## Background
A consumer toy brand wants a mini toy quadcopter drone with caged rotors, for beginners who fly at home. It will be made under contract by a plastics moulder with a hand assembly line. The brand supplies its existing 2.4 GHz handset.

## Goals
- Build 200,000 a year.
- Fly for 0.09 h (5.4 minutes) on a charge, hovering on 9 W from a 3.7 V supply.
- At half charge, give full thrust of at least 1.3 times the flying weight. No payload is carried, but 3 g of stickers must not ground it.
- Obey the handset out to 15 m indoors.
- Keep the spinning blades from touching a wall, a table top or a flat hand.
- Switch on and off with one finger, from above.
- Show its front end and its rotors in a dim room.
- Let the owner change a bent propeller at home without tools.

## Constraints
- Size, over everything: at most 100 mm wide, 90 mm long and 40 mm high.
- Flying mass: at most 35 g.
- Charging: in place, from a 5 V port, with the brand's micro-USB lead.
- Survive a 1 m drop onto a hard floor. Use is dry and indoors.
- Meet EN 71-1 and EN 62115. The rechargeable cell may be reached only with a tool.
- Factory cost: at most US$6 without handset and packing.
- Tooling: no mould may have more than one moving side core.
- Labour: assembly is by hand, with screwdrivers and soldering irons.

## Design

## What 9 W and 35 g leave for each rotor

I budget 28 g. Walls thick enough to fill in the mould, the leads and the board parts bring my estimate for the finished craft to about 32.5 g, so I size the lift on that. Each rotor then holds 8.1 g in hover, and must reach 10.6 g at half charge to give 1.3 times the weight.

At 3.7 V, 9 W is 2.4 A. Over 0.09 h that takes 0.22 Ah, but I expect hover to draw 2.84 A, and count on only 0.9 of the charge. So I choose a 290 mAh lithium-polymer pouch, 17 x 32 x 8.5 mm with its protection circuit. One of 240 mAh would be 1.5 mm thinner and, being lighter, bring the draw down to 2.7 A, but it would last only 0.24 x 0.9 / 2.7 = 0.08 h.

Flight loads are small: 12.8 g of thrust is 0.13 N a rotor. A 1 m drop brings 0.0325 x 9.81 x 1 = 0.32 J. The drop, not flight, governs the plastic.

## Four cages round a narrow body

The rotors stand at x = ±26.25 and y = ±21.5 mm, with 30 mm propellers in guards 37.8 mm across. That leaves 5.2 mm between front and rear guards, and 14.7 mm between left and right for the body.

Larger propellers would hover on less power. At the 100 x 90 mm limit, two 45 mm guards fit nose to tail, each with a 37 mm propeller. With the same wall and clearances, the flight board between them would shrink to 6.6 mm wide. The legs of the charge socket alone need 7.5 mm there, so I stay at 30 mm.

The cell could lie at the height of the guards, beside the electronics. But a 17 mm cell and its walls fit between the guards over only about 25 mm of length, and the cell is 32 mm long. It goes under the deck instead. The bay there reaches x = ±9.9 mm and the propeller discs begin at 11.25 mm, so it stays out of their downwash.

## Direct drive, because of the price

Brushless motors would last longer, but each needs a three-phase driver with six switches. A brushed motor needs one. Gearing would let a slower, larger propeller turn, but adds a pinion, a gear and a shaft at each corner: twelve more pieces. At US$6 I take four brushed coreless motors, 6 x 15 mm, with the propellers pressed straight onto their 0.8 mm shafts.

All four drives have the same figures, which are estimates:

- Hover: 0.38 mN m at 32,700 rpm. Thrust is 12.8 x (32.7/41)² = 8.1 g each.
- Full speed at 3.7 V: 0.6 mN m at 41,000 rpm, 13.5 g each inside the cage, less about 5% for the drag of its finger hoops, which leaves 12.8 g.
- From rest: the motor gives 1.8 mN m.

The continuous rating is 0.3 mN m, so hover runs 27% above it. That stays open: besides a heat test, it needs the maker's rating for flights of 5.5 minutes, or a stronger motor.

Two plain bushes inside each motor carry the rotor. The can sits in a moulded cup between four crush ribs, which stand 0.05 to 0.15 mm into it. At 1.8 mN m they must resist 1.8 / 3 = 0.6 N round the can, even once the warm plastic has crept, which is to be tested. The cup's lower end is the landing foot.

One diagonal pair turns clockwise and the other anticlockwise, so the four torques cancel in hover. Speed differences alone steer the craft, so it needs no other flight mechanism.

## A cage that opens for a bent propeller

A cage moulded whole with the frame would shut the propeller out. An open ring without a top would let it in, but the hub would lie only 1.8 mm below the rim, where a soft palm could sag onto it. So I split the cage. The lower ring belongs to the frame, and a guard with three spokes over the hub snaps on from above.

Two barbed tabs and one peg hold each guard. The tabs are ramped both ways and pull out. The peg's barb hooks outward under the lower ring, and pressing the outer post inward frees it. One guard shape fits all four corners.

Three spokes alone would let a child's finger through, since they stand about 20 mm apart at 12 mm radius. So a hoop runs through the guard's spokes at 11.7 mm radius, and another through the lower spokes at 11.5 mm. The lower one stops at each side of the leads' channel. The widest gap left is 7 mm, between the lower hoop and the body's wall. The finger probe of EN 71-1 for children over three is 8.6 mm thick, and the small parts rule out younger ones.

Guards and frame are polypropylene, which bends where a stiffer plastic would crack, and lets the tabs spring. Propellers are PA6 in two mirrored hands. Their tips clear the guard's posts by more than 1 mm.

## A body that locks the cell in

One frame moulding carries the rings, spokes, cups, deck and cell bay. Separate motor arms would each need joints that a drop could loosen. The deck is 0.95 mm thick, the body's side 0.8 mm and the bay 0.7 mm.

A polypropylene belly cover with two screws closes the bay, so the cell needs a screwdriver. A foam pad, squeezed from 2 to 1.4 mm, holds the cell against the deck.

The top shell and canopy are ABS. The power key is a tongue cut in the shell's roof, which saves a separate button and its spring. Its neck is 0.35 mm thick and bends 0.28 mm at the pin, 3.5 mm from its hinge line, to bottom the switch.

The flight board rests on the frame with two pins and two screws near its middle. The shell's two screws clamp its ends.

## Sixteen leads under the blades

Each rotor has two motor leads and two for a lamp board round the motor, all 0.5 mm thick. They run in a 1.5 mm channel along the spoke that points at the body. Two nubs over the channel stand about 1.2 mm above the line of its floor, enough for two layers, and keep the leads away from the blades.

At the flight board the leads rise through a notch and loop down into their holes, so the solderer works from above in plain sight.

The cell's leads end in a keyed 9 A plug; at full thrust the four motors take 4 x 1.05 = 4.2 A. A 31 mm aerial wire, a quarter wave at 2.4 GHz, rises into the canopy, away from the board's copper.

## Moulds that open straight

At 200,000 a year, with 800,000 guards, injection moulding suits every plastic piece. All of them draw along the rotor axes, mostly with 1° of draft. The seam between frame and shell runs through the lamp hole and the charge port, so neither needs a side core. Only the guard's mould has one. The pad is die cut; both kinds of board are FR4.

Motors, switch, lamp, sockets, aerial, cell and screws are bought. The seven screws form their own thread, so there are no inserts.

## Assembly and service

1. Press in the motors, and lay their leads.
2. Add the lamp boards, each held by a peelable bead of silicone.
3. Screw down the flight board and solder the leads.
4. Screw the canopy to the shell, then the shell to the frame from below.
5. Press on the propellers, then snap on the guards.
6. Plug in the cell, add its pad and screw on the belly cover.

A propeller change needs only the guard off. A worn cell needs two screws out. A worn motor means opening the body and unsoldering, which I accept for a toy at this price.

## Check against the brief

- **Size:** met, 90.3 x 80.8 x 32.5 mm of 100 x 90 x 40 mm.
- **Mass:** not shown yet; of the 35 g allowed, 28 g is budgeted and about 32.5 g estimated. The cell's share is scaled from a 240 mAh one, 6.3 x 290 / 240 = 7.6 g, so the craft must be weighed.
- **Flight time:** open; the estimate passes by only 2%. Four motors at 0.68 A, the lamps and the electronics take 2.84 A, so 0.29 Ah x 0.9 / 2.84 A = 0.092 h, or 5.5 minutes. The most that hover may draw is 0.29 Ah x 0.9 / 0.09 h = 2.9 A, so a timed flight must show that the hoops cost no more than I estimate. If they cost more, weight must come off.
- **Hover power:** missed by estimate; 2.84 A x 3.7 V = 10.5 W. Each motor then gives 0.38 mN m, 27% above its rating, so the heat test must run at that load. I know no cheap cure: may hover take that much if the flight time is kept? If not, the motors and propellers must change.
- **Thrust at half charge, and 3 g of stickers:** to be tested on a thrust stand. I estimate 10.8 g a rotor at half charge, hoops included, which is 4 x 10.8 / 32.5 = 1.33 times the weight. That leaves almost nothing to spare, and such estimates flatter small propellers. With stickers, 43.2 g of thrust lifts 35.5 g. A result under 1.3 calls for stronger motors or lighter mouldings.
- **Handset range:** to be tested.
- **Blades against flat surfaces:** met; the cage reaches 3.9 mm beyond the blade tips, passes 2.3 mm over the hub and stands on feet 20 mm below the blades. The hoops leave no gap over 7 mm for a child's finger. How far a pressed hoop bends toward the blades, a little over 3 mm away, is to be tested.
- **One-finger switch:** met in layout; its feel, and the neck's fatigue at about 1% strain, are to be tested.
- **Lights:** not proven. The nose has its lamp, but the three round each motor have only their places so far; they must be chosen, then judged in a dim room.
- **Propeller change without tools:** to be tested, as is the tabs' grip, about 4.5 N each by estimate.
- **Charging in place:** met in layout, by a micro-USB socket for 5 V in the tail, with the cover shut.
- **1 m drop:** to be tested.
- **EN 71-1 and EN 62115:** to be tested. The cell is behind two screws, as asked.
- **Volume and side cores:** side cores met, with the one allowed in the guard's mould and none elsewhere. For 200,000 a year, cavities and cycle times must still be worked out.
- **Hand assembly:** met, but sixteen soldered leads at the flight board are its slowest step.
- **Cost:** not costed, so a priced parts list has to be set against US$6 before release. Direct drive, brushed motors, one guard shape and screws without inserts serve it.

design.py (build123d, millimetres) builds the pieces and their assembly, and ends with product, the parts list, where each made piece names the folder of its shop programs. Its other words: bodies: what moves as one, the first standing still; joins: how the copies of a body hold; joints: a tree, each at 0 in the pose drawn; followers: pushed along until they touch; cables: drawn only; order: each copy with the way it comes from, and how far; show: about six seconds of the product at work; limbs: a latch, tab or flap that bends as part of its piece; yearly: how many are made in a year; spec: the ratings, loads, sizes and flows of such a product; drives: what moves each axis; tools: tool points with their payload; balances: it walks, flies, swims or balances. Part 1 of 2:

FILE: design.py
"""Y3 mini drone: a toy quadcopter with four caged rotors. The nose points along +Y."""

import functools
import math

from build123d import *


# ---- Rotors: place, heading of the spoke that points at the body, hand (1 anticlockwise), blade angle
ROTOR_X, ROTOR_Y = 26.25, 21.5
SPOKE_SKEW = 30
ROTORS = {
    "front right": (ROTOR_X, ROTOR_Y, 180 + SPOKE_SKEW, 1, 9),
    "rear right": (ROTOR_X, -ROTOR_Y, 180 - SPOKE_SKEW, -1, 10),
    "rear left": (-ROTOR_X, -ROTOR_Y, SPOKE_SKEW, 1, 17),
    "front left": (-ROTOR_X, ROTOR_Y, -SPOKE_SKEW, -1, 80),
}
PODS = [Location((x, y, 0), heading) for x, y, heading, _, _ in ROTORS.values()]
SPOKES = 3
TAB_ANGLES, PEG_ANGLE = (60, -60), 180

# ---- Mouldings
WALL, SIDE, SKIN = 0.95, 0.8, 0.7  # of the frame's deck and spokes, of the body's side, and of the cell bay and its cover
ROOF = 1.0  # of the ABS pieces
DRAFT, RIB_DRAFT = 1.0, 0.6
PLAY = 0.05
SLACK = 0.15  # under catches and round locating faces, more than the mouldings scatter

# ---- Thread-forming screws 1.4 x 4 and 1.4 x 5
SCREW_D, SCREW_LENGTH, SHELL_SCREW_LENGTH, SCREW_HEAD_D, SCREW_HEAD_H = 1.4, 4, 5, 2.7, 1.15
PILOT_D, CLEAR_D, BOSS_D, WELL_D = 1.1, 1.7, 3.2, 5.1
PILOT_DEPTH = 3.9

# ---- Coreless motor 0615
MOTOR_D, MOTOR_LENGTH, MOTOR_Z = 6, 15, 3.2
SHAFT_D, SHAFT_OUT = 0.8, 5
SHAFT_TOP = MOTOR_Z + MOTOR_LENGTH + SHAFT_OUT
CAN_GRIP, SHAFT_GRIP = 0.05, 0.05  # how far each crush rib stands into the can at its top, and each flat of the propeller's bore into the shaft

# ---- Frame: lower rings, spokes and cups
DECK_Z = 17.2
DECK_TOP = DECK_Z + WALL
RING_IN, RING_OUT, RING_TOP = 16.7, 17.9, 19.3
SOCKET_TOP = 19.5
SPOKE_W, SPOKE_H, HUB_TOP = 3.1, 1.8, 16.6
RAMP_FROM, RAMP_TO = 9.7, 15.3
GROOVE_W, GROOVE_FROM = 1.5, 4.3
CHANNEL_LAG = 2.2  # the inner spoke's floor rises so much later, which makes its channel deep enough for four leads
NUB_R, NUB_D, NUB_T, NUB_GAP = 13, 1.3, 0.55, 0.4  # two nubs over that channel; a lead is pressed in between them and stays under
CUP_R, FOOT_R, LEDGE_R, CUP_PLAY = 4.0, 3.4, 2.3, 0.02
CRUSH_RIB_D, CRUSH_RIB_LEAD, CRUSH_RIB_DRAFT = 0.9, 2.4, 0.52
CUP_SLOT_W, CUP_SLOT_TOP = 2.0, 8
LEAD_HOLE_TO = 6.2
SOCKET_IN, SOCKET_OUT, SOCKET_W = 15.4, 18.6, 5.7
SLOT_IN, SLOT_OUT, SLOT_W = 16.4, 17.7, 3.9
LUG_R, LUG_D, LUG_TOP, PEG_SEAT_ARC = 15.3, 3.0, 18.7, 20
PEG_IN, PEG_OUT, PEG_W = 15.1, 16.6, 1.4
RING_GAP = (38, 50)  # from the inner spoke toward the web the body's wall takes the ring's place; the ring comes back between these angles
WEB_X, WEB_W, WEB_T, WEB_HOLE_X, WEB_HOLE_D = 29.1, 9.5, 1.0, 26, 1.6

# ---- Body in plan
NOSE_Y, NOSE_X = 33.5, 4.3
CHEEK, SHOULDER_ANGLE = (6.1, 30.4), 161
WING_X = 21.8
TAIL_Y, TAIL_X = -27, 7.0
DUCT_R = 19.15
SEAM_Z = 23.8  # where the shell meets the frame
TOWERS = [(0, 15), (0, -17.4)]  # the shell's screws, which also clamp both ends of the flight board
DOWEL_X, DOWEL_D, DOWEL_Z, DOWEL_SEAT_TOP = 19, 1.3, 21.9, 23.4  # a dowel in each wing locates the shell

# ---- Cell bay and its cover
BAY_X = 9.9
BAY_CORNERS = [(4.8, 30.4), (8.2, 25.2), (BAY_X, 15), (BAY_X, -16.3), (5.8, -26.2)]
BAY_Z, BELLY_Z, BELLY_R = 14.5, 6.6, 2.2
CELL_SIZE, CELL_Y = (17, 32, 8.5), -1  # a 30 long pouch and its protection board
CELL_ROOM, CELL_STOP_X, CELL_STOP_W = 33.2, 3.6, 2.4  # the stops take packs up to 33 long
DECK_VENT, DECK_VENT_PITCH = (13.5, 7), 9.2
COVER_SCREWS, COVER_BOSS_Z = [(0, 26.3), (0, -21.9)], 13.6  # the cell is reached only with a screwdriver
LOCATOR_YS, LOCATOR_W = (23.5, -22), 1.1
PAD_SIZE, PAD_CORNER = (10, 10, 2), 2  # squeezed 30%, it holds the cell against the deck
VENT_YS, VENT_SIZE = (-16.5, -13.5, -10.5, -7.5, 7, 10, 13, 16), (9, 1.5)

# ---- Top shell
CROWN = [(-28, 26.3), (-25, 27.5), (-20, 28.3), (-10, 28.9), (0, 29), (12, 28.9), (22, 28.4), (28, 27.8), (31, 27.2), (34.5, 26)]  # y, z
CROWN_R = 65  # across the body
TUMBLE = 0.985  # the shell's sides lean in to this share of their outline, 8 above the seam
EAVE_R, EAVE_ARC = 18.25, 39  # the roof reaches out to the thin side of each guard, so many degrees to either side of its inner spoke
KEY_Y, KEY_D, KEY_NECK_W, KEY_ROOT_Y, KEY_SLIT, KEY_BLEND = 24.8, 3.8, 2.6, 28.6, 0.5, 1.2
KEY_PIP_R, KEY_PIP_TOP = 2.5, 28.45  # a low, spherical pip takes the finger, straight over the pin
KEY_Z, KEY_T, KEY_FLEX, KEY_PIN_D = 27.4, 0.35, 2.4, 1.3  # the neck is thinned from below over that length, and bends about 1%
KEY_ROOT_R = 0.6  # blends the neck into the roof and into the disc
BACKING_Y, BACKING_SIZE = 21.4, (2.0, 0.9)  # a post that backs the flight board over the cell's socket

# ---- Canopy: corners of its right half (x, y, radius) from the rear, and the dome's sections (y, top, radius)
CANOPY_FRONT, CANOPY_X, CANOPY_TOP = 20, 12.5, 32.5
CANOPY_CORNERS = [(1.7, -25.5, 3.2), (5.7, -20.6, 14), (9.0, -9.2, 25), (CANOPY_X, 0, 8), (8.5, 9.8, 22), (6.2, CANOPY_FRONT, 2.6)]
DOME = [(-26, 27.6, 9), (-20, 30.0, 9.5), (-13, 31.5, 12), (-6, 32.3, 16), (0, CANOPY_TOP, 18), (7, 32.1, 15), (14, 30.7, 15), (21, 28.6, 17)]
SEAT_Z = 26.6  # floor of the canopy's recess
WINDOW, WINDOW_FRONT = [(9.6, 2.6), (7.2, 9.5), (5.5, 15)], 12.7

# ---- Guard
GUARD_IN, GUARD_OUT, GUARD_Z, GUARD_TOP = 17.15, 18.9, 24.7, 26.5
GUARD_RIM, GUARD_SHOULDER = 17.6, 25.8
THIN_R, THIN_ARC = 18.05, 38  # the ring is pared down where it passes the shell, so it lifts straight out
GUARD_SPOKE = [(0, 2.6, 27.0, 1.6), (6, 2.3, 26.7, 1.45), (12, 1.7, 26.1, 1.3), (17.7, 1.25, 25.15, 1.15)]  # radius, width, underside, height
SPOKE_LAND = 0.7
HOOP_R, HOOP_T, HOOP_Z = 5.85, 0.9, 27.05
GUARD_HOOP, FRAME_HOOP, FINGER_HOOP_H = (11.7, 27.0), (11.5, 16.5), 1.2  # radius and middle of the hoops that keep a child's finger out, above and below the propeller
POST_W, POST_T, TAB_W, TAB_T = 5.5, 1.15, 3.6, 0.75
TAB_IN = SLOT_IN + PLAY
BARB = 0.5
CATCH_Z = DECK_Z - SLACK
NOSE_Z = DECK_Z - PLAY - BARB  # where a tab's 45 degree back ramp ends
TAB_TIP = CATCH_Z - 1.7

# ---- Propeller: blade outline (radius, across) from the trailing root
PROP_R, PROP_Z, BLADES = 15, 21.7, 3
BLADE_TRAILING = [(1.4, -1.5), (4, -2.1), (9, -2.3), (13.3, -2.05)]
BLADE_LEADING = [(13.3, 2.1), (10, 3.0), (6, 3.5), (3.4, 3.0), (1.4, 1.7)]
# Aerofoil sections: radius, trailing and leading end (a little beyond the outline), blade angle, thickness
BLADE_SECTIONS = [(1, -1.9, 2.4, 35, 0.85), (4, -2.25, 3.4, 31.5, 0.8), (7, -2.45, 3.6, 28, 0.75), (10, -2.45, 3.15, 24, 0.72), (13, -2.25, 2.4, 20.5, 0.68), (15.3, -1.9, 1.8, 18, 0.5)]
AEROFOIL = [(0, 0), (0.15, 0.55), (0.4, 0.92), (0.7, 1), (0.9, 0.75), (1, 0)]  # share of the chord from the trailing end, and of the swell over the edge's thickness
BLADE_CAMBER, BLADE_EDGE = 0.03, 0.2
HUB_D, HUB_Z, HUB_SHOULDER, HUB_TIP = 5.4, 19.9, 23.3, 24.7
STEM_D, STEM_Z = 2.2, 18.9

# ---- Boards
BOARD_T = 0.8
BOARD_Z = 21.0
BOARD_TOP = BOARD_Z + BOARD_T
BOARD_CORNERS = [(4.4, 29.7), (11.5, 20), (16.4, 20), (16.4, -17.5), (6.2, -17.5), (5.3, -25.5)]  # before the ducts are cut out of it
BOARD_CUT_R = DUCT_R + WALL + 0.5
BOARD_SCREW_X, BOARD_PIN_Y, BOARD_PIN_D, LEDGE_W = 14.3, 2.7, 1.1, 1.8  # a screw and a locating pin on each side of the gyroscope
BOARD_SCREWS = [(side * BOARD_SCREW_X, 0) for side in (1, -1)]
BOARD_PINS = [(side * BOARD_SCREW_X, side * BOARD_PIN_Y) for side in (1, -1)]
BOARD_PIN_HOLE_D = BOARD_PIN_D + 4 * PLAY
REST_D = 1.8
LAMP_BOARD_R, TONGUE_W, TONGUE_TO = 5.1, 3.0, 9.2
LAMP_R, LAMP_ANGLES, LOBE_R = 4.5, (60, 180, 300), 1.5
LAMP_PAD = (7.9, 0.6)
# From each rotor along its spoke: where the leads rise through a notch in the flight board, and the holes that they enter from above
LAMP_RISE, MOTOR_RISE, LEAD_NOTCH_R, LEAD_NOTCH_D = 20.2, 20.75, 20.1, 2.4
LAMP_HOLE, MOTOR_HOLE, LEAD_HOLE_D, LOOP_Z = (21.9, 3.1), (24.0, 0.85), 0.7, 23.5
LEAD_D, CELL_LEAD_D, AERIAL_D = 0.5, 1.1, 0.6  # the cell's leads are AWG 24
# A quarter wave at 2.4 GHz: it rises through the shell's window and follows the canopy, 8 above the board's planes
AERIAL_AT, AERIAL_TOP = (2.7, -13.8), 29.4
AERIAL_CORNERS = [(4.2, -4.2, 30.3), (-4.2, -4.2, 30.3), (-3.4, -11.3, 29.6)]
SWITCH_Y, SWITCH_SIZE, SWITCH_H, SWITCH_TRAVEL = KEY_Y - 0.2, (3.9, 2.9, 1.5), 2.0, 0.13  # the pin's tip swings to the key's middle
KEY_GAP = 0.15
LED_D, LED_FLANGE_D, LED_LENGTH, LED_Y = 3, 3.8, 5.3, 29.9  # T-1 lamp
LED_PITCH, LED_PIN_Y = 2.54, 28.3
JACK_Y, JACK_PITCH, JACK_SIZE = 19.6, 2.0, (6.2, 3.1, 5.5)  # BT2.0 socket; its housing's sizes are estimates
JACK_PIN, JACK_TAIL, JACK_HOLE_D, SHROUD = 1.0, 2.0, 1.2, 0.5
PLUG_Z = BOARD_Z - 7.9  # BT2.0 plug, mated
USB_Y, USB_SIZE, USB_BACK = -22.75, (7.5, 5.05, 2.45), 1.6  # USB micro-B receptacle; its shell starts so far ahead of its origin
USB_MOUTH, USB_FLARE, USB_LIP = (6.9, 3.5, 1.85), 0.25, 0.55  # the standard's opening, and its flared lip
USB_LEGS = [(3.5, -1.3, 0.5, 1.15), (2.5, 1.4, 0.85, 0.55)]  # place and size of the slots for its legs

UP = (Align.CENTER, Align.CENTER, Align.MIN)
DOWN = (Align.CENTER, Align.CENTER, Align.MAX)


def level(z):
    return Plane.XY.offset(z)


def lean(height, angle=DRAFT):
    """How far a drafted face moves over that height."""
    return height * math.tan(math.radians(angle))


def both_sides(half):
    """The corners of a symmetric outline, from those of its right half."""
    return [*half, *[(-x, y) for x, y in reversed(half) if x]]


def round_rotor(side, radius, angle):
    """A point at that radius and angle from the front (1) or rear (-1) right rotor."""
    return ROTOR_X + radius * math.cos(math.radians(angle)), side * ROTOR_Y + radius * math.sin(math.radians(angle))


def corners_near(sketch, points, reach=1.0):
    return [v for v in sketch.vertices() if any(math.hypot(abs(v.X) - x, v.Y - y) < reach for x, y in points)]


def turned(profile, radius=0, angle=360):
    """A solid of revolution about Z from (radius, z) corners."""
    with BuildPart() as solid:
        with BuildSketch(Plane.XZ) as section:
            Polygon(*profile, align=None)
            if radius:
                fillet(section.vertices(), radius)
        revolve(axis=Axis.Z, revolution_arc=angle)
    return solid.part


def hoop(radius, z, height):
    """A rounded bar about Z, with its middle at that radius and z."""
    half, rise = HOOP_T / 2, height / 2
    return turned([(radius - half, z - rise), (radius + half, z - rise), (radius + half, z + rise), (radius - half, z + rise)], 0.3)


def wedge(width, height, length):
    """A drafted blade from z = 0 up (or down, if height is negative), which runs along X."""
    narrow = width / 2 - lean(abs(height))
    with BuildPart() as blade:
        with BuildSketch(Plane.YZ):
            Polygon((-width / 2, 0), (width / 2, 0), (narrow, height), (-narrow, height), align=None)
        extrude(amount=length / 2, both=True)
    return blade.part


def screw_well(height, floor):
    """The hollow of a well that stands on z = 0: room for a screw's head up to a floor of that thickness, and its clearance hole."""
    head_r, seat = SCREW_HEAD_D / 2 + 0.3, height - floor
    return turned([(0, 0), (head_r + lean(seat), 0), (head_r, seat), (CLEAR_D / 2, seat), (CLEAR_D / 2, height), (0, height)])


def pilot_hole(depth):
    """A pilot hole from z = 0 up (or down, if depth is negative), with its lead-in."""
    return turned([(0, 0), (PILOT_D / 2 + SLACK, 0), (PILOT_D / 2, math.copysign(2 * SLACK, depth)), (PILOT_D / 2, depth), (0, depth)])


@functools.cache
def port_room():
    """The opening in the tail, which frame and shell close round the charge socket's lip."""
    width, _, height = USB_SIZE
    with BuildPart() as room:
        with BuildSketch(Plane.XZ.offset(-TAIL_Y - WALL / 2)):
            with Locations((0, BOARD_TOP + height / 2)):
                RectangleRounded(width + 2 * (USB_FLARE + SLACK), height + 2 * (USB_FLARE + SLACK), 0.5)
        extrude(amount=WALL, both=True)
    return room.part


# ---------------------------------------------------------------- outlines

def eave(name):
    """Start, middle and end of the roof's edge beside the front or rear right guard, anticlockwise."""
    _, y, heading, _, _ = ROTORS[name]
    return [round_rotor(y / ROTOR_Y, radius, heading + turn) for radius, turn in ((DUCT_R, -EAVE_ARC), (EAVE_R, 0), (DUCT_R, EAVE_ARC))]


@functools.cache
def body_plan(eaves=False):
    """The body between the guards. With eaves: the shell's roof, which reaches further out."""
    wing_y = ROTOR_Y - math.sqrt(DUCT_R**2 - (ROTOR_X - WING_X) ** 2)
    waist = round_rotor(-1, DUCT_R, 180)
    shoulder = round_rotor(1, DUCT_R, SHOULDER_ANGLE)
    front, rear = eave("front right"), eave("rear right")
    with BuildSketch() as plan:
        with BuildLine():
            Polyline((0, TAIL_Y), (TAIL_X, TAIL_Y), rear[-1] if eaves else waist)
            if eaves:
                ThreePointArc(*rear)
                ThreePointArc(*front)
                RadiusArc(front[0], shoulder, DUCT_R)
            RadiusArc(rear[0] if eaves else waist, (WING_X, -wing_y), DUCT_R)
            Line((WING_X, -wing_y), (WING_X, wing_y))
            RadiusArc((WING_X, wing_y), front[-1] if eaves else shoulder, DUCT_R)
            ThreePointArc(shoulder, CHEEK, (NOSE_X, NOSE_Y))
            Line((NOSE_X, NOSE_Y), (0, NOSE_Y))
            mirror(about=Plane.YZ)
        make_face()
        fillet(corners_near(plan, [(NOSE_X, NOSE_Y), (WING_X, wing_y), (WING_X, -wing_y)]), 1.4)
        fillet(corners_near(plan, [(TAIL_X, TAIL_Y), shoulder]), 1.8)
        if eaves:
            fillet(corners_near(plan, [front[0], front[-1], rear[0], rear[-1]], 0.01), 3)
    return plan.sketch


@functools.cache
def bay_plan():
    with BuildSketch() as plan:
        Polygon(*both_sides(BAY_CORNERS)[::-1], align=None)
        fillet(plan.vertices(), 3)
    return plan.sketch


@functools.cache
def canopy_plan():
    with BuildSketch() as plan:
        Polygon(*both_sides([corner[:2] for corner in CANOPY_CORNERS]), align=None)
        for x, y, radius in CANOPY_CORNERS:
            fillet(corners_near(plan, [(x, y)], 0.01), radius)
    return plan.sketch


def peg_plan(inner, outer, width):
    """The outline of a guard's peg or of its hole, on +X: round toward the rotor, square behind."""
    with BuildSketch() as plan:
        with Locations((inner + width / 2, 0)):
            Circle(width / 2)
            Rectangle(outer - inner - width / 2, width, align=(Align.MIN, Align.CENTER))
    return plan.sketch


@functools.cache
def ring_gaps():
    """Where the lower rings give way to the body's wall."""
    with BuildSketch() as gaps:
        with BuildLine():
            _, _, heading, _, _ = ROTORS["front right"]
            inner = RING_IN - WALL
            start = [round_rotor(1, radius, heading + math.degrees(math.asin(SPOKE_W / 2 / radius))) for radius in (GUARD_OUT, inner)]
            edge = Polyline(*start, round_rotor(1, inner, heading + RING_GAP[1]), round_rotor(1, GUARD_OUT, heading + RING_GAP[0]))
            RadiusArc(edge @ 1, edge @ 0, GUARD_OUT)
        make_face()
        mirror(about=Plane.XZ)
        mirror(about=Plane.YZ)
    return gaps.sketch


def prism(plan, z, height, inset=0.0, taper=0.0):
    """An outline, set in by inset, drawn from z up (or down) with its draft."""
    with BuildPart() as solid:
        with BuildSketch(level(z)):
            add(plan)
            if inset:
                offset(amount=-inset, kind=Kind.INTERSECTION)
        extrude(amount=abs(height), taper=taper)
        if (solid.part.center().Z - z) * height < 0:
            mirror(about=level(z), mode=Mode.REPLACE)
    return solid.part


# ---------------------------------------------------------------- frame

def spoke_line(rise, start=0.0, end=RING_OUT, lag=0.0):
    """The run of a lower spoke from the cup to the ring, rise above its underside; with lag, its ramp lies that much further out."""
    low = HUB_TOP - SPOKE_H
    return [(start, low + rise), (RAMP_FROM + lag, low + rise), (RAMP_TO + lag, DECK_Z + rise), (end, DECK_Z + rise)]


def spoke_bar(start, end, low, high, width, lag=0.0):
    """A bar along that run, between two rises; the lower one may lag."""
    with BuildPart() as bar:
        with BuildSketch(Plane.XZ) as side:
            Polygon(*spoke_line(low, start, end, lag), *spoke_line(high, start, end)[::-1], align=None)
            fillet(side.vertices().filter_by_position(Axis.X, RAMP_FROM - 0.1, RAMP_TO + lag + 0.1), 3)
        extrude(amount=width / 2, both=True)
    return bar.part


def lead_channel(more=0.0):
    """The inner spoke's channel, or all that lies within more of it."""
    return spoke_bar(GROOVE_FROM - more, DUCT_R + WALL, WALL - more, 2 * SPOKE_H, GROOVE_W + 2 * more, CHANNEL_LAG)


@functools.cache
def nub_window():
    """The opening in the channel's floor under the nubs, up to their undersides."""
    with BuildPart() as window:
        add(spoke_bar(CUP_R, RING_OUT, -2 * SPOKE_H, SPOKE_H - NUB_T, GROOVE_W))
        with Locations((NUB_R, 0, 0)):
            Box(NUB_D + 2 * SLACK, SPOKE_W, SEAM_Z, align=UP, mode=Mode.INTERSECT)
    return window.part


@functools.cache
def cup_bore():
    """The motor's room: a drafted bore with four crush ribs, which run unbroken from their lead-in to the ledge."""
    bore, depth, rib_r, rib_top = MOTOR_D / 2 + CUP_PLAY, HUB_TOP - MOTOR_Z, CRUSH_RIB_D / 2, HUB_TOP - CRUSH_RIB_LEAD
    with BuildPart() as room:
        with Locations((0, 0, MOTOR_Z)):
            Cone(bore, bore + lean(depth), depth, rotation=(0, 0, 45), align=UP)
        with PolarLocations(MOTOR_D / 2 - CAN_GRIP + rib_r, 4, start_angle=45):
            add(turned([(0, 0), (rib_r + lean(rib_top, CRUSH_RIB_DRAFT), 0), (rib_r, rib_top), (0, HUB_TOP - 0.4)]), mode=Mode.SUBTRACT)
    return room.part


@functools.cache
def rotor_pod():
    """One lower ring with its spokes, motor cup, tab sockets and peg lug. +X points at the body."""
    ring_mid = (RING_IN + RING_OUT) / 2
    with BuildPart() as pod:
        # three channel spokes that flare into the cup
        with BuildSketch(level(HUB_TOP)) as star:
            Circle(CUP_R + 0.2)
            with PolarLocations(0, SPOKES):
                Rectangle(RAMP_FROM - 1.5, SPOKE_W, align=(Align.MIN, Align.CENTER))
            fillet([v for v in star.vertices() if math.hypot(v.X, v.Y) < CUP_R + 1 and abs(v.Y) > 1], 3)
        extrude(amount=-SPOKE_H)
        # the finger hoop comes before the channels, which are cut through it
        add(hoop(*FRAME_HOOP, FINGER_HOOP_H))
        with PolarLocations(0, SPOKES - 1, start_angle=360 / SPOKES, angular_range=360 - 360 / SPOKES):
            add(spoke_bar(CUP_R, ring_mid, 0, SPOKE_H, SPOKE_W))
            add(spoke_bar(GROOVE_FROM, RING_OUT, WALL, 2 * SPOKE_H, GROOVE_W), mode=Mode.SUBTRACT)
        Cylinder(CUP_R - 0.4, HUB_TOP, align=UP, mode=Mode.SUBTRACT)
        with BuildSketch(Plane.XZ) as ring:
            Polygon((RING_IN, DECK_Z), (RING_OUT, DECK_Z), (RING_OUT, RING_TOP), (RING_IN, RING_TOP), align=None)
            fillet(ring.vertices().group_by(Axis.Y)[-1], 0.5)
        revolve(axis=Axis.Z)
        # the inner spoke runs on to the body's wall, with the leads' channel and the two nubs that keep them down
        add(spoke_bar(CUP_R, DUCT_R + WALL / 3, 0, SPOKE_H, SPOKE_W, CHANNEL_LAG))
        add(lead_channel(), mode=Mode.SUBTRACT)
        add(nub_window(), mode=Mode.SUBTRACT)
        with BuildPart():
            with Locations((NUB_R, 0, 0)):
                with GridLocations(0, NUB_GAP + NUB_D, 1, 2):
                    Cylinder(NUB_D / 2, SEAM_Z, align=UP)
            add(spoke_bar(CUP_R, RING_OUT, SPOKE_H - NUB_T, SPOKE_H, SPOKE_W), mode=Mode.INTERSECT)
        # cup with a ledge for the motor; its slotted end is the landing foot
        waist = CUP_R - lean(HUB_TOP - MOTOR_Z)
        add(turned([(LEDGE_R, HUB_TOP), (LEDGE_R, MOTOR_Z), (LEDGE_R + 0.1, 0), (FOOT_R - 0.25, 0), (FOOT_R, 0.4), (waist, MOTOR_Z), (CUP_R, HUB_TOP)]))
        add(cup_bore(), mode=Mode.SUBTRACT)
        add(wedge(CUP_SLOT_W, CUP_SLOT_TOP, 4 * CUP_R), mode=Mode.SUBTRACT)
        with Locations((GROOVE_FROM, 0, HUB_TOP)):
            Box(LEAD_HOLE_TO - GROOVE_FROM, GROOVE_W, SPOKE_H, align=(Align.MIN, Align.CENTER, Align.MAX), mode=Mode.SUBTRACT)
        # blocks for the guard's tabs, and the seat and lug for its peg
        with BuildSketch(level(DECK_Z)):
            with Locations(*[Rotation(0, 0, a) * Pos(SOCKET_IN, 0) for a in TAB_ANGLES]):
                Rectangle(SOCKET_OUT - SOCKET_IN, SOCKET_W, align=(Align.MIN, Align.CENTER))
        extrude(amount=SOCKET_TOP - DECK_Z)
        with Locations(Rotation(0, 0, PEG_ANGLE - PEG_SEAT_ARC / 2)):
            add(turned([(RING_IN - 0.1, DECK_Z), (RING_OUT + 0.2, DECK_Z), (RING_OUT + 0.2, SOCKET_TOP), (RING_IN - 0.1, SOCKET_TOP)], angle=PEG_SEAT_ARC))
        with BuildSketch(level(LUG_TOP)):
            with Locations(Rotation(0, 0, PEG_ANGLE) * Pos(LUG_R, 0)):
                Circle(LUG_D / 2)
                Rectangle(ring_mid - LUG_R, LUG_D, align=(Align.MIN, Align.CENTER))
        extrude(amount=DECK_Z - LUG_TOP)
        # the peg's hole leaves it room to spring inward by the whole of its barb
        with BuildSketch(level(DECK_Z)):
            add(peg_plan(PEG_IN - BARB - 2 * PLAY, PEG_OUT + PLAY, PEG_W + 2 * PLAY), rotation=PEG_ANGLE)
        extrude(amount=SOCKET_TOP - DECK_Z, mode=Mode.SUBTRACT)
    return pod.part


@functools.cache
def tab_slots():
    with BuildPart() as slots:
        with BuildSketch(level(DECK_Z)):
            with Locations(*[Rotation(0, 0, a) for a in TAB_ANGLES]):
                Rectangle(SLOT_OUT, SLOT_W, align=(Align.MIN, Align.CENTER))
            Circle(SLOT_IN, mode=Mode.SUBTRACT)
        extrude(amount=SOCKET_TOP - DECK_Z)
    return slots.part


@functools.cache
def make_frame():
    ring_mid = (RING_IN + RING_OUT) / 2
    rim_h, bay_h, stand_h = SEAM_Z - DECK_TOP, DECK_Z - BAY_Z, BOARD_Z - DECK_TOP
    with BuildPart() as frame:
        # deck between the rings, with the body's wall above it and the cell bay's below
        with BuildSketch(level(DECK_Z)):
            add(body_plan())
            Polygon(*both_sides([(10, 27.2), (WING_X, 8), (WING_X, -8), (10, -23)])[::-1], align=None)
            with Locations(*PODS):
                Circle(ring_mid, mode=Mode.SUBTRACT)
        extrude(amount=WALL)
        add(prism(body_plan(), DECK_TOP, rim_h, taper=DRAFT))
        add(prism(body_plan(), SEAM_Z, -rim_h, SIDE + lean(rim_h), DRAFT), mode=Mode.SUBTRACT)
        add(prism(bay_plan(), DECK_Z, -bay_h, taper=RIB_DRAFT))
        add(prism(bay_plan(), BAY_Z, bay_h, SKIN + lean(bay_h, RIB_DRAFT), RIB_DRAFT), mode=Mode.SUBTRACT)
        with Locations(*PODS):
            add(lead_channel(), mode=Mode.SUBTRACT)
            add(rotor_pod())
        # side webs between the front and rear rings
        with BuildSketch(level(SOCKET_TOP)):
            with Locations(*[Rotation(0, 0, a) * Pos(WING_X - WALL / 2, 0) for a in (0, 180)]):
                Rectangle(WEB_X - WING_X + WALL / 2, WEB_W, align=(Align.MIN, Align.CENTER))
            with Locations(*PODS):
                Circle(ring_mid, mode=Mode.SUBTRACT)
            with GridLocations(2 * WEB_HOLE_X, 0, 2, 1):
                Circle(WEB_HOLE_D / 2, mode=Mode.SUBTRACT)
        extrude(amount=-WEB_T)
        with BuildSketch(level(DECK_TOP)):
            with GridLocations(2 * WING_X - WALL, 0, 2, 1):
                Rectangle(WALL, WEB_W)
            with Locations(*PODS):
                Circle(ring_mid, mode=Mode.SUBTRACT)
        extrude(amount=SOCKET_TOP - DECK_TOP)
        with Locations(*PODS):
            add(tab_slots(), mode=Mode.SUBTRACT)
        add(prism(ring_gaps(), DECK_Z, SOCKET_TOP - DECK_Z), mode=Mode.SUBTRACT)
        # the leads' way through the wall beside each ring
        with Locations(*[pod * Pos(DUCT_R + WALL / 2, 0, SEAM_Z) for pod in PODS]):
            add(wedge(GROOVE_W + 2 * lean(rim_h), -rim_h, 2 * WALL), mode=Mode.SUBTRACT)
        # hollow towers for the shell's screws carry both ends of the flight board
        with Locations(*[(x, y, DECK_TOP) for x, y in TOWERS]):
            Cone(WELL_D / 2, WELL_D / 2 - lean(stand_h), stand_h, align=UP)
        with Locations(*[(x, y, DECK_Z) for x, y in TOWERS]):
            add(screw_well(BOARD_Z - DECK_Z, WALL), mode=Mode.SUBTRACT)
        # a boss, ledge and pointed pin under each side of the board, and a rest under its switch
        with Locations((0, SWITCH_Y, DECK_TOP)):
            Cone(REST_D / 2 + lean(stand_h), REST_D / 2, stand_h, align=UP)
        with BuildSketch(level(DECK_TOP)):
            with PolarLocations(BOARD_SCREW_X, 2):
                Circle(BOSS_D / 2 + lean(stand_h))
                with Locations((0, BOARD_PIN_Y / 2)):
                    SlotCenterToCenter(BOARD_PIN_Y, LEDGE_W, rotation=90)
        extrude(amount=stand_h, taper=DRAFT)
        with Locations(*[(x, y, BOARD_Z) for x, y in BOARD_PINS]):
            add(turned([(0, 0), (BOARD_PIN_D / 2, 0), (BOARD_PIN_D / 2, BOARD_T), (BOARD_PIN_D / 2 - 0.3, BOARD_T + 0.6), (0, BOARD_T + 0.6)]))
        with Locations(*[(x, y, BOARD_Z) for x, y in BOARD_SCREWS]):
            add(pilot_hole(DECK_Z - BOARD_Z), mode=Mode.SUBTRACT)
        # seats for the shell's dowels, tied to the wall
        seat_h, seat_r = DOWEL_SEAT_TOP - DECK_TOP, DOWEL_D / 2 + 2 * PLAY
        with BuildSketch(level(DECK_TOP)):
            with PolarLocations(DOWEL_X, 2):
                Circle(BOSS_D / 2)
                Rectangle(WING_X - WALL / 2 - DOWEL_X, WALL, align=(Align.MIN, Align.CENTER))
        extrude(amount=seat_h, taper=RIB_DRAFT)
        with Locations((DOWEL_X, 0, DECK_TOP), (-DOWEL_X, 0, DECK_TOP)):
            add(turned([(0, 0), (seat_r - lean(seat_h, RIB_DRAFT), 0), (seat_r, seat_h - 0.3), (seat_r + SLACK, seat_h), (0, seat_h)]), mode=Mode.SUBTRACT)
        # stops at both ends of the cell, and bosses for its cover
        with BuildSketch(level(DECK_Z)):
            with Locations((0, CELL_Y)):
                with GridLocations(2 * CELL_STOP_X, CELL_ROOM + WALL, 2, 2):
                    Rectangle(CELL_STOP_W, WALL)
        extrude(amount=-bay_h)
        with Locations(*[(x, y, COVER_BOSS_Z) for x, y in COVER_SCREWS]):
            Cone(BOSS_D / 2, BOSS_D / 2 + lean(DECK_Z - COVER_BOSS_Z), DECK_Z - COVER_BOSS_Z, align=UP)
            add(pilot_hole(DECK_TOP - COVER_BOSS_Z), mode=Mode.SUBTRACT)
        # vents, the power socket's window and the charge port
        with BuildSketch(level(DECK_Z)):
            with Locations((0, CELL_Y)):
                with GridLocations(0, DECK_VENT_PITCH, 1, 3):
                    RectangleRounded(*DECK_VENT, 1.5)
            with Locations((0, JACK_Y)):
                RectangleRounded(JACK_SIZE[0] + 0.8, JACK_SIZE[1] + 0.8, 0.4)
        extrude(amount=WALL, mode=Mode.SUBTRACT)
        add(port_room(), mode=Mode.SUBTRACT)
        with Locations(Location((0, NOSE_Y, SEAM_Z), (90, 0, 0))):
            Cylinder(LED_D / 2 + SLACK, 4 * WALL, mode=Mode.SUBTRACT)
    return frame.part


# ---------------------------------------------------------------- top shell and canopy

@functools.cache
def crown(depth=0.0):
    """All that lies under the shell's roof, or under a skin that deep inside it."""
    centre_z = max(z for _, z in CROWN) - CROWN_R
    with BuildPart() as solid:
        with BuildSketch(Plane.YZ):
            with BuildLine():
                ridge = Spline(*[(y, z - depth) for y, z in CROWN])
                Polyline(ridge @ 1, (CROWN[-1][0], centre_z), (CROWN[0][0], centre_z), ridge @ 0)
            make_face()
        revolve(axis=Axis((0, 0, centre_z), (0, 1, 0)), revolution_arc=60)
    return solid.part.rotate(Axis((0, 0, centre_z), (0, 1, 0)), -30)


def guard_room(more=0.0, angle=360):
    """The hollow under an eave, which keeps the shell's side as thin as its roof."""
    gap = SLACK + more
    return turned([(0, DECK_Z), (GUARD_OUT + gap, DECK_Z), (GUARD_OUT + gap, GUARD_SHOULDER + gap), (GUARD_RIM + gap, GUARD_TOP + gap), (0, GUARD_TOP + gap)], angle=angle)


def screw_boss(height, depth=PILOT_DEPTH):
    """A boss that stands on z = 0, with its pilot hole and lead-in opening downward."""
    return turned([(PILOT_D / 2 + SLACK, 0), (BOSS_D / 2, 0), (BOSS_D / 2 + lean(height), height), (0, height), (0, depth), (PILOT_D / 2, depth), (PILOT_D / 2, SLACK)])


def key_plan(grow):
    """The keyhole outline of the power key, or of its slit, with the neck blended into the disc."""
    with BuildSketch() as plan:
        with Locations((0, KEY_Y)):
            Circle(KEY_D / 2 + grow)
            Rectangle(KEY_NECK_W + 2 * grow, KEY_ROOT_Y - KEY_Y, align=(Align.CENTER, Align.MIN))
        fillet(plan.vertices().filter_by_position(Axis.Y, KEY_Y + KEY_SLIT, KEY_ROOT_Y - KEY_SLIT), KEY_BLEND - grow)
    return plan.sketch


@functools.cache
def make_top_shell():
    tall = 8
    with BuildPart() as shell:
        for z, size in ((SEAM_Z, 1), (SEAM_Z + tall, TUMBLE)):
            with BuildSketch(level(z)):
                add(body_plan(eaves=True))
                scale(by=size, about=(0, 0, 0))
        loft()
        add(crown(), mode=Mode.INTERSECT)
        fillet(shell.faces().filter_by(GeomType.REVOLUTION).edges(), 0.6)
        with Locations(*PODS):
            add(guard_room(), mode=Mode.SUBTRACT)
        with BuildPart(mode=Mode.SUBTRACT):
            add(prism(body_plan(), SEAM_Z, tall, ROOF + PLAY, DRAFT))
            add(crown(ROOF), mode=Mode.INTERSECT)
            # floor under the canopy
            with Locations((0, CANOPY_FRONT + ROOF, SEAT_Z - ROOF)):
                Box(2 * CANOPY_X + ROOF, 60, tall, align=(Align.CENTER, Align.MAX, Align.MIN), mode=Mode.SUBTRACT)
        add(prism(canopy_plan(), SEAT_Z, tall, -2 * PLAY), mode=Mode.SUBTRACT)
        # two windows in that floor, and the hole for the canopy's screw
        with BuildSketch(level(SEAT_Z)) as windows:
            Polygon(*both_sides(WINDOW), align=None)
            mirror(about=Plane.XZ)
            split(bisect_by=Plane.XZ.offset(-WINDOW_FRONT), keep=Keep.TOP)
            fillet(windows.vertices(), 1)
            Circle(CLEAR_D / 2)
        extrude(amount=-ROOF, mode=Mode.SUBTRACT)
        # two screw bosses and a backing post stand on the flight board; a pointed dowel hangs in each wing
        with Locations(*[(x, y, BOARD_TOP) for x, y in TOWERS]):
            Cylinder(PILOT_D / 2, PILOT_DEPTH, align=UP, mode=Mode.SUBTRACT)
            add(screw_boss(SEAT_Z - BOARD_TOP - 0.2))
        with BuildSketch(level(BOARD_TOP)):
            with Locations((0, BACKING_Y)):
                Rectangle(*BACKING_SIZE)
        extrude(amount=KEY_Z + ROOF / 2 - BOARD_TOP, taper=-DRAFT)
        with Locations((DOWEL_X, 0, DOWEL_Z), (-DOWEL_X, 0, DOWEL_Z)):
            height = SEAT_Z - ROOF - DOWEL_Z
            add(turned([(0, 0), (DOWEL_D / 2 - 0.3, 0), (DOWEL_D / 2 - lean(height), 0.5), (DOWEL_D / 2, height), (0, height)]))
        # power key: a springy tongue, with a pip for the finger and under it a round-tipped pin that reaches the switch
        with BuildSketch(level(SEAM_Z)) as slit:
            for grow, mode in ((KEY_SLIT, Mode.ADD), (0, Mode.SUBTRACT)):
                add(key_plan(grow), mode=mode)
            fillet(slit.vertices().group_by(Axis.Y)[-1], KEY_SLIT / 2 - PLAY)
        extrude(amount=tall, mode=Mode.SUBTRACT)
        with BuildPart(mode=Mode.SUBTRACT) as relief:
            with Locations((0, KEY_ROOT_Y + KEY_ROOT_R / 2, SEAM_Z)):
                Box(KEY_NECK_W + KEY_SLIT, KEY_FLEX, tall, align=(Align.CENTER, Align.MAX, Align.MIN))
            add(crown(KEY_T), mode=Mode.INTERSECT)
            fillet(relief.faces().sort_by(Axis.Z)[-1].edges().sort_by(Axis.Y)[::3], KEY_ROOT_R)
        with BuildPart():
            with Locations((0, KEY_Y, KEY_PIP_TOP - KEY_PIP_R)):
                Sphere(KEY_PIP_R, rotation=(90, 0, 0))
            add(crown(KEY_T / 2), mode=Mode.SUBTRACT)
        pin_z = BOARD_TOP + SWITCH_H + KEY_GAP
        pin_h = KEY_Z + KEY_T - pin_z
        with BuildPart() as pin:
            with Locations((0, SWITCH_Y, pin_z)):
                Cone(KEY_PIN_D / 2 - lean(pin_h), KEY_PIN_D / 2, pin_h, align=UP)
            fillet(pin.edges().sort_by(Axis.Z)[0], 0.5)
        add(port_room(), mode=Mode.SUBTRACT)
        with Locations(Location((0, NOSE_Y, SEAM_Z), (90, 0, 0))):
            Cylinder(LED_D / 2 + SLACK, 4 * WALL, mode=Mode.SUBTRACT)
    return shell.part


@functools.cache
def dome(depth=0.0):
    """All that lies under the canopy's dome, or under a skin that deep inside it."""
    with BuildPart() as solid:
        for y, top, radius in DOME:
            with BuildSketch(Plane.XZ.offset(-y)):
                with Locations((0, top - radius)):
                    Circle(radius - depth)
                    Rectangle(2 * radius + 2, radius, align=(Align.CENTER, Align.MIN), mode=Mode.INTERSECT)
        loft()
    return solid.part


@functools.cache
def make_canopy():
    tall = 8
    with BuildPart() as canopy:
        add(prism(canopy_plan(), SEAT_Z, tall))
        add(dome(), mode=Mode.INTERSECT)
        with BuildPart(mode=Mode.SUBTRACT):
            add(prism(canopy_plan(), SEAT_Z, tall, ROOF))
            add(dome(ROOF), mode=Mode.INTERSECT)
        # one screw draws it into its recess
        with Locations((0, 0, SEAT_Z)):
            add(screw_boss(CANOPY_TOP - SEAT_Z - ROOF / 2, CANOPY_TOP - SEAT_Z - ROOF - 0.1))
    return canopy.part


# ---------------------------------------------------------------- guard

def post_inside(z):
    """Radius of the guard's inner face, which leans out from the catch up to the rim."""
    return TAB_IN + (GUARD_IN - TAB_IN) * (z - DECK_Z + PLAY) / (GUARD_TOP - DECK_Z + PLAY)


def post_blank(tab):
    """What is kept of the ring's skirt on +X: a post that stands on the lower ring; with tab, it runs on through the slot."""
    foot_w, tip_w = POST_W / 2 - lean(GUARD_Z - SOCKET_TOP), TAB_W / 2 - lean(SOCKET_TOP - TAB_TIP)
    with BuildPart() as post:
        with BuildSketch(Plane.YZ.offset(LUG_R)):
            Polygon(*both_sides([(POST_W / 2, GUARD_Z), (foot_w, SOCKET_TOP), *([(TAB_W / 2, SOCKET_TOP), (tip_w, TAB_TIP)] if tab else [])])[::-1], align=None)
        extrude(amount=GUARD_OUT - LUG_R)
    return post.part


@functools.cache
def peg_foot():
    """The peg, on a gusset that reaches in from the outer post under the blades.

    Its barb faces outward under the lower ring, so a pull hooks it deeper; a finger on the post swings it free.
    """
    with BuildPart() as foot:
        with BuildSketch(Plane.XZ):
            Polygon((PEG_IN, TAB_TIP), (PEG_OUT - BARB / 2, TAB_TIP), (PEG_OUT + BARB, CATCH_Z - 0.3), (PEG_OUT + BARB, CATCH_Z), (PEG_OUT, CATCH_Z), (PEG_OUT, SOCKET_TOP),
                    (GUARD_IN, SOCKET_TOP), (GUARD_IN, SOCKET_TOP + 2.4), (PEG_IN, SOCKET_TOP), align=None)
        extrude(amount=PEG_W / 2, both=True)
        add(prism(peg_plan(PEG_IN, GUARD_OUT, PEG_W), TAB_TIP, GUARD_Z - TAB_TIP), mode=Mode.INTERSECT)
    return foot.part


@functools.cache
def guard_spoke():
    with BuildPart() as spoke:
        for x, width, z, height in GUARD_SPOKE:
            with BuildSketch(Plane.YZ.offset(x)):
                with BuildLine():
                    side = Polyline((width / 2, z + SPOKE_LAND), (width / 2, z), (-width / 2, z), (-width / 2, z + SPOKE_LAND))
                    ThreePointArc(side @ 1, (0, z + height), side @ 0)
                make_face()
        loft()
        # mitred to meet its neighbours in a point
        with BuildSketch():
            Polygon((0, 0), (GUARD_OUT, -GUARD_OUT * math.sqrt(3)), (GUARD_OUT, GUARD_OUT * math.sqrt(3)), align=None)
        extrude(amount=2 * GUARD_TOP, mode=Mode.INTERSECT)
    return spoke.part


@functools.cache
def make_guard():
    with BuildPart() as guard:
        # the ring, with a skirt of which three posts are left; the barb is ramped both ways, and post and ring spring about the slot's mouth to let it pass
        with BuildSketch(Plane.XZ):
            with BuildLine():
                rim = Polyline((GUARD_RIM, GUARD_TOP), (GUARD_IN, GUARD_TOP), (TAB_IN, DECK_Z - PLAY), (TAB_IN - BARB, NOSE_Z), (TAB_IN - BARB, NOSE_Z - 0.2),
                               (TAB_IN + 0.1, TAB_TIP), (TAB_IN + TAB_T - 0.1, TAB_TIP), (TAB_IN + TAB_T, CATCH_Z), (SLOT_OUT - PLAY, SOCKET_TOP),
                               (post_inside(GUARD_Z) + POST_T, GUARD_Z), (GUARD_OUT, GUARD_SHOULDER - 0.5), (GUARD_OUT, GUARD_SHOULDER))
                SagittaArc(rim @ 0, rim @ 1, 0.1)
            make_face()
        revolve(axis=Axis.Z)
        with BuildPart(mode=Mode.INTERSECT):
            with Locations((0, 0, GUARD_Z)):
                Cylinder(GUARD_OUT + 1, GUARD_TOP, align=UP)
            with Locations(*[Rotation(0, 0, a) for a in TAB_ANGLES]):
                add(post_blank(tab=True))
            with Locations(Rotation(0, 0, PEG_ANGLE)):
                add(post_blank(tab=False))
        with BuildSketch(level(GUARD_Z)):
            with BuildLine():
                x, y = GUARD_OUT * math.cos(math.radians(THIN_ARC)), GUARD_OUT * math.sin(math.radians(THIN_ARC))
                ThreePointArc((x, -y), (THIN_R, 0), (x, y))
                Polyline((x, y), (GUARD_OUT + 1, y), (GUARD_OUT + 1, -y), (x, -y))
            make_face()
        extrude(amount=GUARD_TOP - GUARD_Z, mode=Mode.SUBTRACT)
        with PolarLocations(0, SPOKES):
            add(guard_spoke())
        add(hoop(HOOP_R, HOOP_Z, HOOP_T))
        add(hoop(*GUARD_HOOP, FINGER_HOOP_H))
        with Locations(Rotation(0, 0, PEG_ANGLE)):
            add(peg_foot())
    return guard.part


# ---------------------------------------------------------------- propellers

def blade_mean(across, angle):
    """Height of the twisted, cambered mean surface."""
    return PROP_Z + lean(across, angle) - BLADE_CAMBER * across**2


def blade_sheet():
    """The loft of aerofoil sections that a blade is cut from."""
    with BuildPart() as sheet:
        for radius, trailing, leading, angle, thickness in BLADE_SECTIONS:
            stretch = 1 / math.cos(math.radians(angle))
            places = [(trailing + (leading - trailing) * share, (BLADE_EDGE + (thickness - BLADE_EDGE) * swell) / 2 * stretch) for share, swell in AEROFOIL]
            with BuildSketch(Plane.YZ.offset(radius)):
                with BuildLine():
                    back, face = (Spline(*[(s, blade_mean(s, angle) + side * half) for s, half in places]) for side in (1, -1))
                    Line(back @ 0, face @ 0)
                    Line(back @ 1, face @ 1)
                make_face()
        loft()
    return sheet.part


@functools.cache
def blade_plan():
    with BuildSketch() as plan:
        with BuildLine():
            edge = Spline(*BLADE_TRAILING, (PROP_R - 0.45, -1.5), (PROP_R, 0), (PROP_R - 0.45, 1.45), *BLADE_LEADING)
            Line(edge @ 1, edge @ 0)
        make_face()
    return plan.sketch


@functools.cache
def make_propeller_ccw():
    hub_r = HUB_D / 2
    with BuildPart() as blade:
        add(blade_sheet())
        add(prism(blade_plan(), STEM_Z, HUB_TIP), mode=Mode.INTERSECT)
    with BuildPart() as propeller:
        with BuildSketch(Plane.XZ):
            with BuildLine():
                hub = Polyline((0, HUB_TIP), (0, STEM_Z), (STEM_D / 2, STEM_Z), (STEM_D / 2, HUB_Z), (hub_r, HUB_Z), (hub_r - lean(HUB_SHOULDER - HUB_Z), HUB_SHOULDER))
                TangentArc(hub @ 0, hub @ 1, tangent=(1, 0))
            make_face()
        revolve(axis=Axis.Z)
        with PolarLocations(0, BLADES):
            add(blade.part)
        # three-cornered bore for the 0.8 motor shaft, which stops on its floor; the flats grip, and give way into the corners
        with BuildSketch(level(STEM_Z)) as bore:
            RegularPolygon(SHAFT_D / 2 - SHAFT_GRIP, BLADES, major_radius=False)
            fillet(bore.vertices(), 0.25)
        extrude(amount=SHAFT_TOP - STEM_Z, mode=Mode.SUBTRACT)
        with Locations((0, 0, STEM_Z)):
            Cone(SHAFT_D / 2 + 0.25, SHAFT_D / 2 - 0.1, 0.5, align=UP, mode=Mode.SUBTRACT)
    return propeller.part


@functools.cache
def make_propeller_cw():
    with BuildPart() as propeller:
        add(make_propeller_ccw())
        mirror(about=Plane.XZ, mode=Mode.REPLACE)
    return propeller.part


# ---------------------------------------------------------------- belly cover and pad

def belly_pan(skin=0.0):
    """All that lies inside the cover, or inside a skin that deep in it."""
    with BuildPart() as pan:
        add(prism(bay_plan(), BAY_Z, BELLY_Z + skin - BAY_Z, lean(DECK_Z - BAY_Z, RIB_DRAFT) + skin, DRAFT))
        fillet(pan.edges().group_by(Axis.Z)[0], BELLY_R - skin)
    return pan.part


@functools.cache
def make_belly_cover():
    inset, rib_h = lean(DECK_Z - BAY_Z, RIB_DRAFT), BAY_Z + 1.2 - BELLY_Z
    well_h = COVER_BOSS_Z - BELLY_Z
    with BuildPart() as cover:
        add(belly_pan())
        add(belly_pan(SKIN), mode=Mode.SUBTRACT)
        # six ribs stand up inside the bay's wall and locate it
        with BuildPart():
            add(belly_pan(SKIN / 2))
            add(prism(bay_plan(), BAY_Z, BELLY_Z + rib_h - BAY_Z, inset + SKIN + SLACK, 8))
            add(prism(bay_plan(), BELLY_Z + rib_h, -rib_h, WALL + SKIN + 0.2, DRAFT), mode=Mode.SUBTRACT)
            with BuildPart(mode=Mode.INTERSECT):
                with Locations(*[(0, y, BELLY_Z) for y in LOCATOR_YS], Location((0, 0, BELLY_Z), 90)):
                    add(wedge(LOCATOR_W, rib_h, 8 * BAY_X))
        # a screw well at each end reaches up to the frame's boss
        with Locations(*[(x, y, BELLY_Z + SKIN / 2) for x, y in COVER_SCREWS]):
            Cone(WELL_D / 2, WELL_D / 2 - lean(well_h), well_h - SKIN / 2, align=UP)
        with Locations(*[(x, y, BELLY_Z) for x, y in COVER_SCREWS]):
            add(screw_well(well_h, SKIN), mode=Mode.SUBTRACT)
        with BuildSketch(level(BELLY_Z)):
            with Locations(*[(0, y) for y in VENT_YS]):
                SlotOverall(*VENT_SIZE)
        extrude(amount=SKIN, mode=Mode.SUBTRACT)
    return cover.part


@functools.cache
def make_foam_pad():
    with BuildPart() as pad:
        with BuildSketch():
            RectangleRounded(*PAD_SIZE[:2], PAD_CORNER)
        extrude(amount=PAD_SIZE[2])
    return pad.part


# ---------------------------------------------------------------- boards

def lead_hole(pod, hole, side):
    return tuple((pod * Pos(hole[0], side * hole[1])).position)[:2]


@functools.cache
def flight_board_plan():
    with BuildSketch() as plan:
        Polygon(*both_sides(BOARD_CORNERS)[::-1], align=None)
        with Locations(*PODS):
            Circle(BOARD_CUT_R, mode=Mode.SUBTRACT)
        fillet(plan.vertices(), 1)
        with Locations(*[pod * Pos(LEAD_NOTCH_R, 0) for pod in PODS]):
            Circle(LEAD_NOTCH_D / 2, mode=Mode.SUBTRACT)
    return plan.sketch


@functools.cache
def make_flight_board():
    with BuildPart() as board:
        extrude(flight_board_plan(), BOARD_T)
        with BuildSketch():
            with Locations(*BOARD_SCREWS, *TOWERS):
                Circle(CLEAR_D / 2)
            with Locations(*BOARD_PINS):
                Circle(BOARD_PIN_HOLE_D / 2)
            with Locations(*[lead_hole(pod, hole, side) for pod in PODS for hole in (LAMP_HOLE, MOTOR_HOLE) for side in (1, -1)]):
                Circle(LEAD_HOLE_D / 2)
            with Locations(AERIAL_AT):
                Circle(AERIAL_D / 2 + PLAY)
            with Locations((-LED_PITCH / 2, LED_PIN_Y), (LED_PITCH / 2, LED_PIN_Y)):
                Circle(0.45)
            with Locations((-JACK_PITCH / 2, JACK_Y), (JACK_PITCH / 2, JACK_Y)):
                Circle(JACK_HOLE_D / 2)
            for x, y, width, length in USB_LEGS:
                with Locations((x, USB_Y + y), (-x, USB_Y + y)):
                    SlotOverall(max(width, length), min(width, length), rotation=90 * (length > width))
        extrude(amount=BOARD_T, mode=Mode.SUBTRACT)
    return board.part


@functools.cache
def lamp_board_plan():
    with BuildSketch() as plan:
        Circle(LAMP_BOARD_R)
        Rectangle(TONGUE_TO, TONGUE_W, align=(Align.MIN, Align.CENTER))
        with Locations(*[Rotation(0, 0, a) * Pos(LAMP_R, 0) for a in LAMP_ANGLES]):
            Circle(LOBE_R)
        fillet([v for v in plan.vertices() if abs(v.Y) > 1 and math.hypot(v.X, v.Y) < LAMP_BOARD_R + 0.01 or v.X > TONGUE_TO - 0.01], 0.6)
        Circle(MOTOR_D / 2 + SLACK, mode=Mode.SUBTRACT)
    return plan.sketch


@functools.cache
def make_lamp_board():
    with BuildPart() as board:
        extrude(lamp_board_plan(), BOARD_T)
    return board.part


# ---------------------------------------------------------------- bought parts

def make_motor_stator():
    """Steel can with its two bushes, inner magnet and brush cap."""
    r, top, bush = MOTOR_D / 2, MOTOR_LENGTH, SHAFT_D / 2 + 0.02
    return turned([(0, 0), (r - 0.15, 0), (r, 0.15), (r, top - 0.3), (r - 0.3, top), (1, top), (1, top + 0.4), (bush, top + 0.4), (bush, top - 1), (0.6, top - 1),
                   (0.6, 5), (bush, 5), (bush, 3.5), (1, 3.5), (1, 4), (2.1, 4), (2.1, 13.4), (1, 13.4), (1, top - 0.4), (r - 0.3, top - 0.4), (r - 0.3, 2),
                   (0.75, 2), (0.75, 0.6), (0, 0.6)])


def make_motor_rotor():
    """Shaft with its commutator and hollow winding."""
    r = SHAFT_D / 2
    return turned([(0, 0.65), (r, 0.65), (r, 0.9), (0.7, 0.9), (0.7, 2.4), (2.55, 2.4), (2.55, 13), (2.25, 13), (2.25, 3.45), (r, 3.45),
                   (r, MOTOR_LENGTH + SHAFT_OUT), (0, MOTOR_LENGTH + SHAFT_OUT)])


def make_cell():
    """Pouch cell; its protection circuit is taped to the front end."""
    with BuildPart() as cell:
        Box(*CELL_SIZE, align=DOWN)
        fillet(cell.edges().filter_by(Axis.Y), 2)
        chamfer(cell.faces().filter_by(Axis.Y).edges(), 0.4)
    return cell.part

def jack_plan(inset):
    """The outline of the cell's connector, so far inside the socket's; two bevelled corners key it."""
    with BuildSketch() as plan:
        Rectangle(JACK_SIZE[0] - 2 * inset, JACK_SIZE[1] - 2 * inset)
        chamfer(plan.vertices().group_by(Axis.Y)[-1], 0.9 - inset * 0.6)
    return plan.sketch


def make_power_socket():
    """Hangs under the board on its two pins."""
    height = JACK_SIZE[2]
    with BuildPart() as socket:
        extrude(jack_plan(0), -height)
        add(prism(jack_plan(SHROUD), -height, height - 3 * SHROUD), mode=Mode.SUBTRACT)
        with Locations((-JACK_PITCH / 2, 0, JACK_TAIL), (JACK_PITCH / 2, 0, JACK_TAIL)):
            Cylinder(JACK_PIN / 2, JACK_TAIL + height - SHROUD, align=DOWN)
    return socket.part


def make_cell_plug():
    grip, length = BOARD_Z - JACK_SIZE[2] - PLUG_Z, BOARD_Z - PLUG_Z - 3 * SHROUD
    with BuildPart() as plug:
        extrude(jack_plan(0), grip)
        extrude(jack_plan(SHROUD + PLAY), length)
        with Locations((-JACK_PITCH / 2, 0, length), (JACK_PITCH / 2, 0, length)):
            Cylinder((JACK_PIN - PLAY) / 2, JACK_SIZE[2] - 3 * SHROUD, align=DOWN, mode=Mode.SUBTRACT)
    return plug.part


def make_charge_socket():
    """USB micro-B receptacle that opens toward -Y, with four legs through the board."""
    width, depth, height = USB_SIZE
    mouth_w, mouth_depth, mouth_h = USB_MOUTH
    front = Plane.XZ.offset(depth - USB_BACK)
    with BuildPart() as socket:
        with BuildSketch(front):
            with Locations((0, height / 2)):
                RectangleRounded(width, height, 0.4)
        extrude(amount=-depth)
        with BuildSketch(front):
            with Locations((0, height / 2)):
                RectangleRounded(width + 2 * USB_FLARE, height + 2 * USB_FLARE, 0.5)
        extrude(amount=USB_LIP)
        with BuildSketch(front.offset(USB_LIP)) as mouth:
            with Locations((0, height / 2)):
                Rectangle(mouth_w, mouth_h)
            chamfer(mouth.vertices().group_by(Axis.Y)[0], 0.75)
        extrude(amount=-mouth_depth - USB_LIP, mode=Mode.SUBTRACT)
        with BuildSketch(front.offset(-0.7)):
            with Locations((0, height - 0.9)):
                Rectangle(5, 0.6)
        extrude(amount=-mouth_depth)
        for x, y, slot_w, slot_length in USB_LEGS:
            with Locations((x, y, 0.5), (-x, y, 0.5)):
                Box(slot_w - 0.3, slot_length - 0.3, BOARD_T + 0.5, align=DOWN)
    return socket.part


def make_switch_body():
    floor_z = SWITCH_SIZE[2] - 0.6 - SWITCH_TRAVEL
    with BuildPart() as body:
        Box(*SWITCH_SIZE, align=UP)
        add(turned([(0, floor_z), (1.15, floor_z), (1.15, SWITCH_SIZE[2] - 0.3), (0.85, SWITCH_SIZE[2] - 0.3), (0.85, SWITCH_H), (0, SWITCH_H)]), mode=Mode.SUBTRACT)
    return body.part


def make_switch_button():
    z = SWITCH_SIZE[2] - 0.6
    return turned([(0, z), (1.1, z), (1.1, z + 0.3), (0.8, z + 0.3), (0.8, SWITCH_H), (0, SWITCH_H)])


def make_nose_lamp():
    """A T-1 lamp that looks along +Y, its legs bent down through the board."""
    r, drop, back = LED_D / 2, SEAM_Z - BOARD_Z + 0.8, LED_PIN_Y - LED_Y
    with BuildPart() as lamp:
        with BuildSketch():
            with BuildLine():
                side = Polyline((0, LED_LENGTH), (0, 0), (LED_FLANGE_D / 2, 0), (LED_FLANGE_D / 2, 1), (r, 1), (r, LED_LENGTH - r))
                RadiusArc(side @ 1, side @ 0, -r)
            make_face()
        revolve(axis=Axis.Y)
        for x in (-LED_PITCH / 2, LED_PITCH / 2):
            with BuildSketch(Plane.YZ.offset(x)):
                Polygon((0.2, 0.25), (back - 0.25, 0.25), (back - 0.25, -drop), (back + 0.25, -drop), (back + 0.25, -0.25), (0.2, -0.25), align=None)
            extrude(amount=0.25, both=True)
    return lamp.part


def make_aerial():
    """Insulated wire that rises from its hole in the board into the canopy."""
    foot = Vector(*AERIAL_AT, BOARD_Z)
    with BuildPart() as aerial:
        with BuildLine():
            FilletPolyline((0, 0, 0), (0, 0, AERIAL_TOP - BOARD_Z), *[Vector(corner) - foot for corner in AERIAL_CORNERS], radius=3 * AERIAL_D)
        with BuildSketch():
            Circle(AERIAL_D / 2)
        sweep()
    return aerial.part


def make_screw(length):
    r, head_r = SCREW_D / 2, SCREW_HEAD_D / 2
    with BuildPart() as screw:
        add(turned([(0, -length), (0.15, -length), (r, 1.1 - length), (r, 0), (head_r, 0), (head_r, 0.65), (head_r - 0.4, SCREW_HEAD_H), (0, SCREW_HEAD_H)]))
        with Locations((0, 0, SCREW_HEAD_H)):
            for turn in (0, 90):
                Box(1.5, 0.35, 0.6, rotation=(0, 0, turn), align=DOWN, mode=Mode.SUBTRACT)
    return screw.part


# ---------------------------------------------------------------- leads

def lead(diameter, finish, corners, place=Location()):
    """A wire along a chain of straights, its corners rounded to a little over three diameters."""
    points = [(place * Pos(*corner)).position for corner in corners]
    radius = 3.15 * diameter
    way = [(points[0], (points[1] - points[0]).normalized())]
    for before, corner, after in zip(points, points[1:], points[2:]):
        arrive, leave = (corner - before).normalized(), (after - corner).normalized()
        reach = radius * math.tan(math.radians(arrive.get_angle(leave)) / 2)
        way += [(corner - arrive * reach, arrive), (corner + leave * reach, leave)]
    way.append((points[-1], (points[-1] - points[-2]).normalized()))
    return {"d": diameter, "finish": finish, "through": [["airframe", list(at), list(along)] for at, along in way]}


def service_loop(rise, hole, y, z):
    """The end of a lead: up through the flight board's notch, over, and down into its hole, where it is soldered from above."""
    end = (hole[0], math.copysign(hole[1], y))
    return [(rise, y, z), (rise, y, LOOP_Z), (*end, LOOP_Z), (*end, BOARD_TOP)]
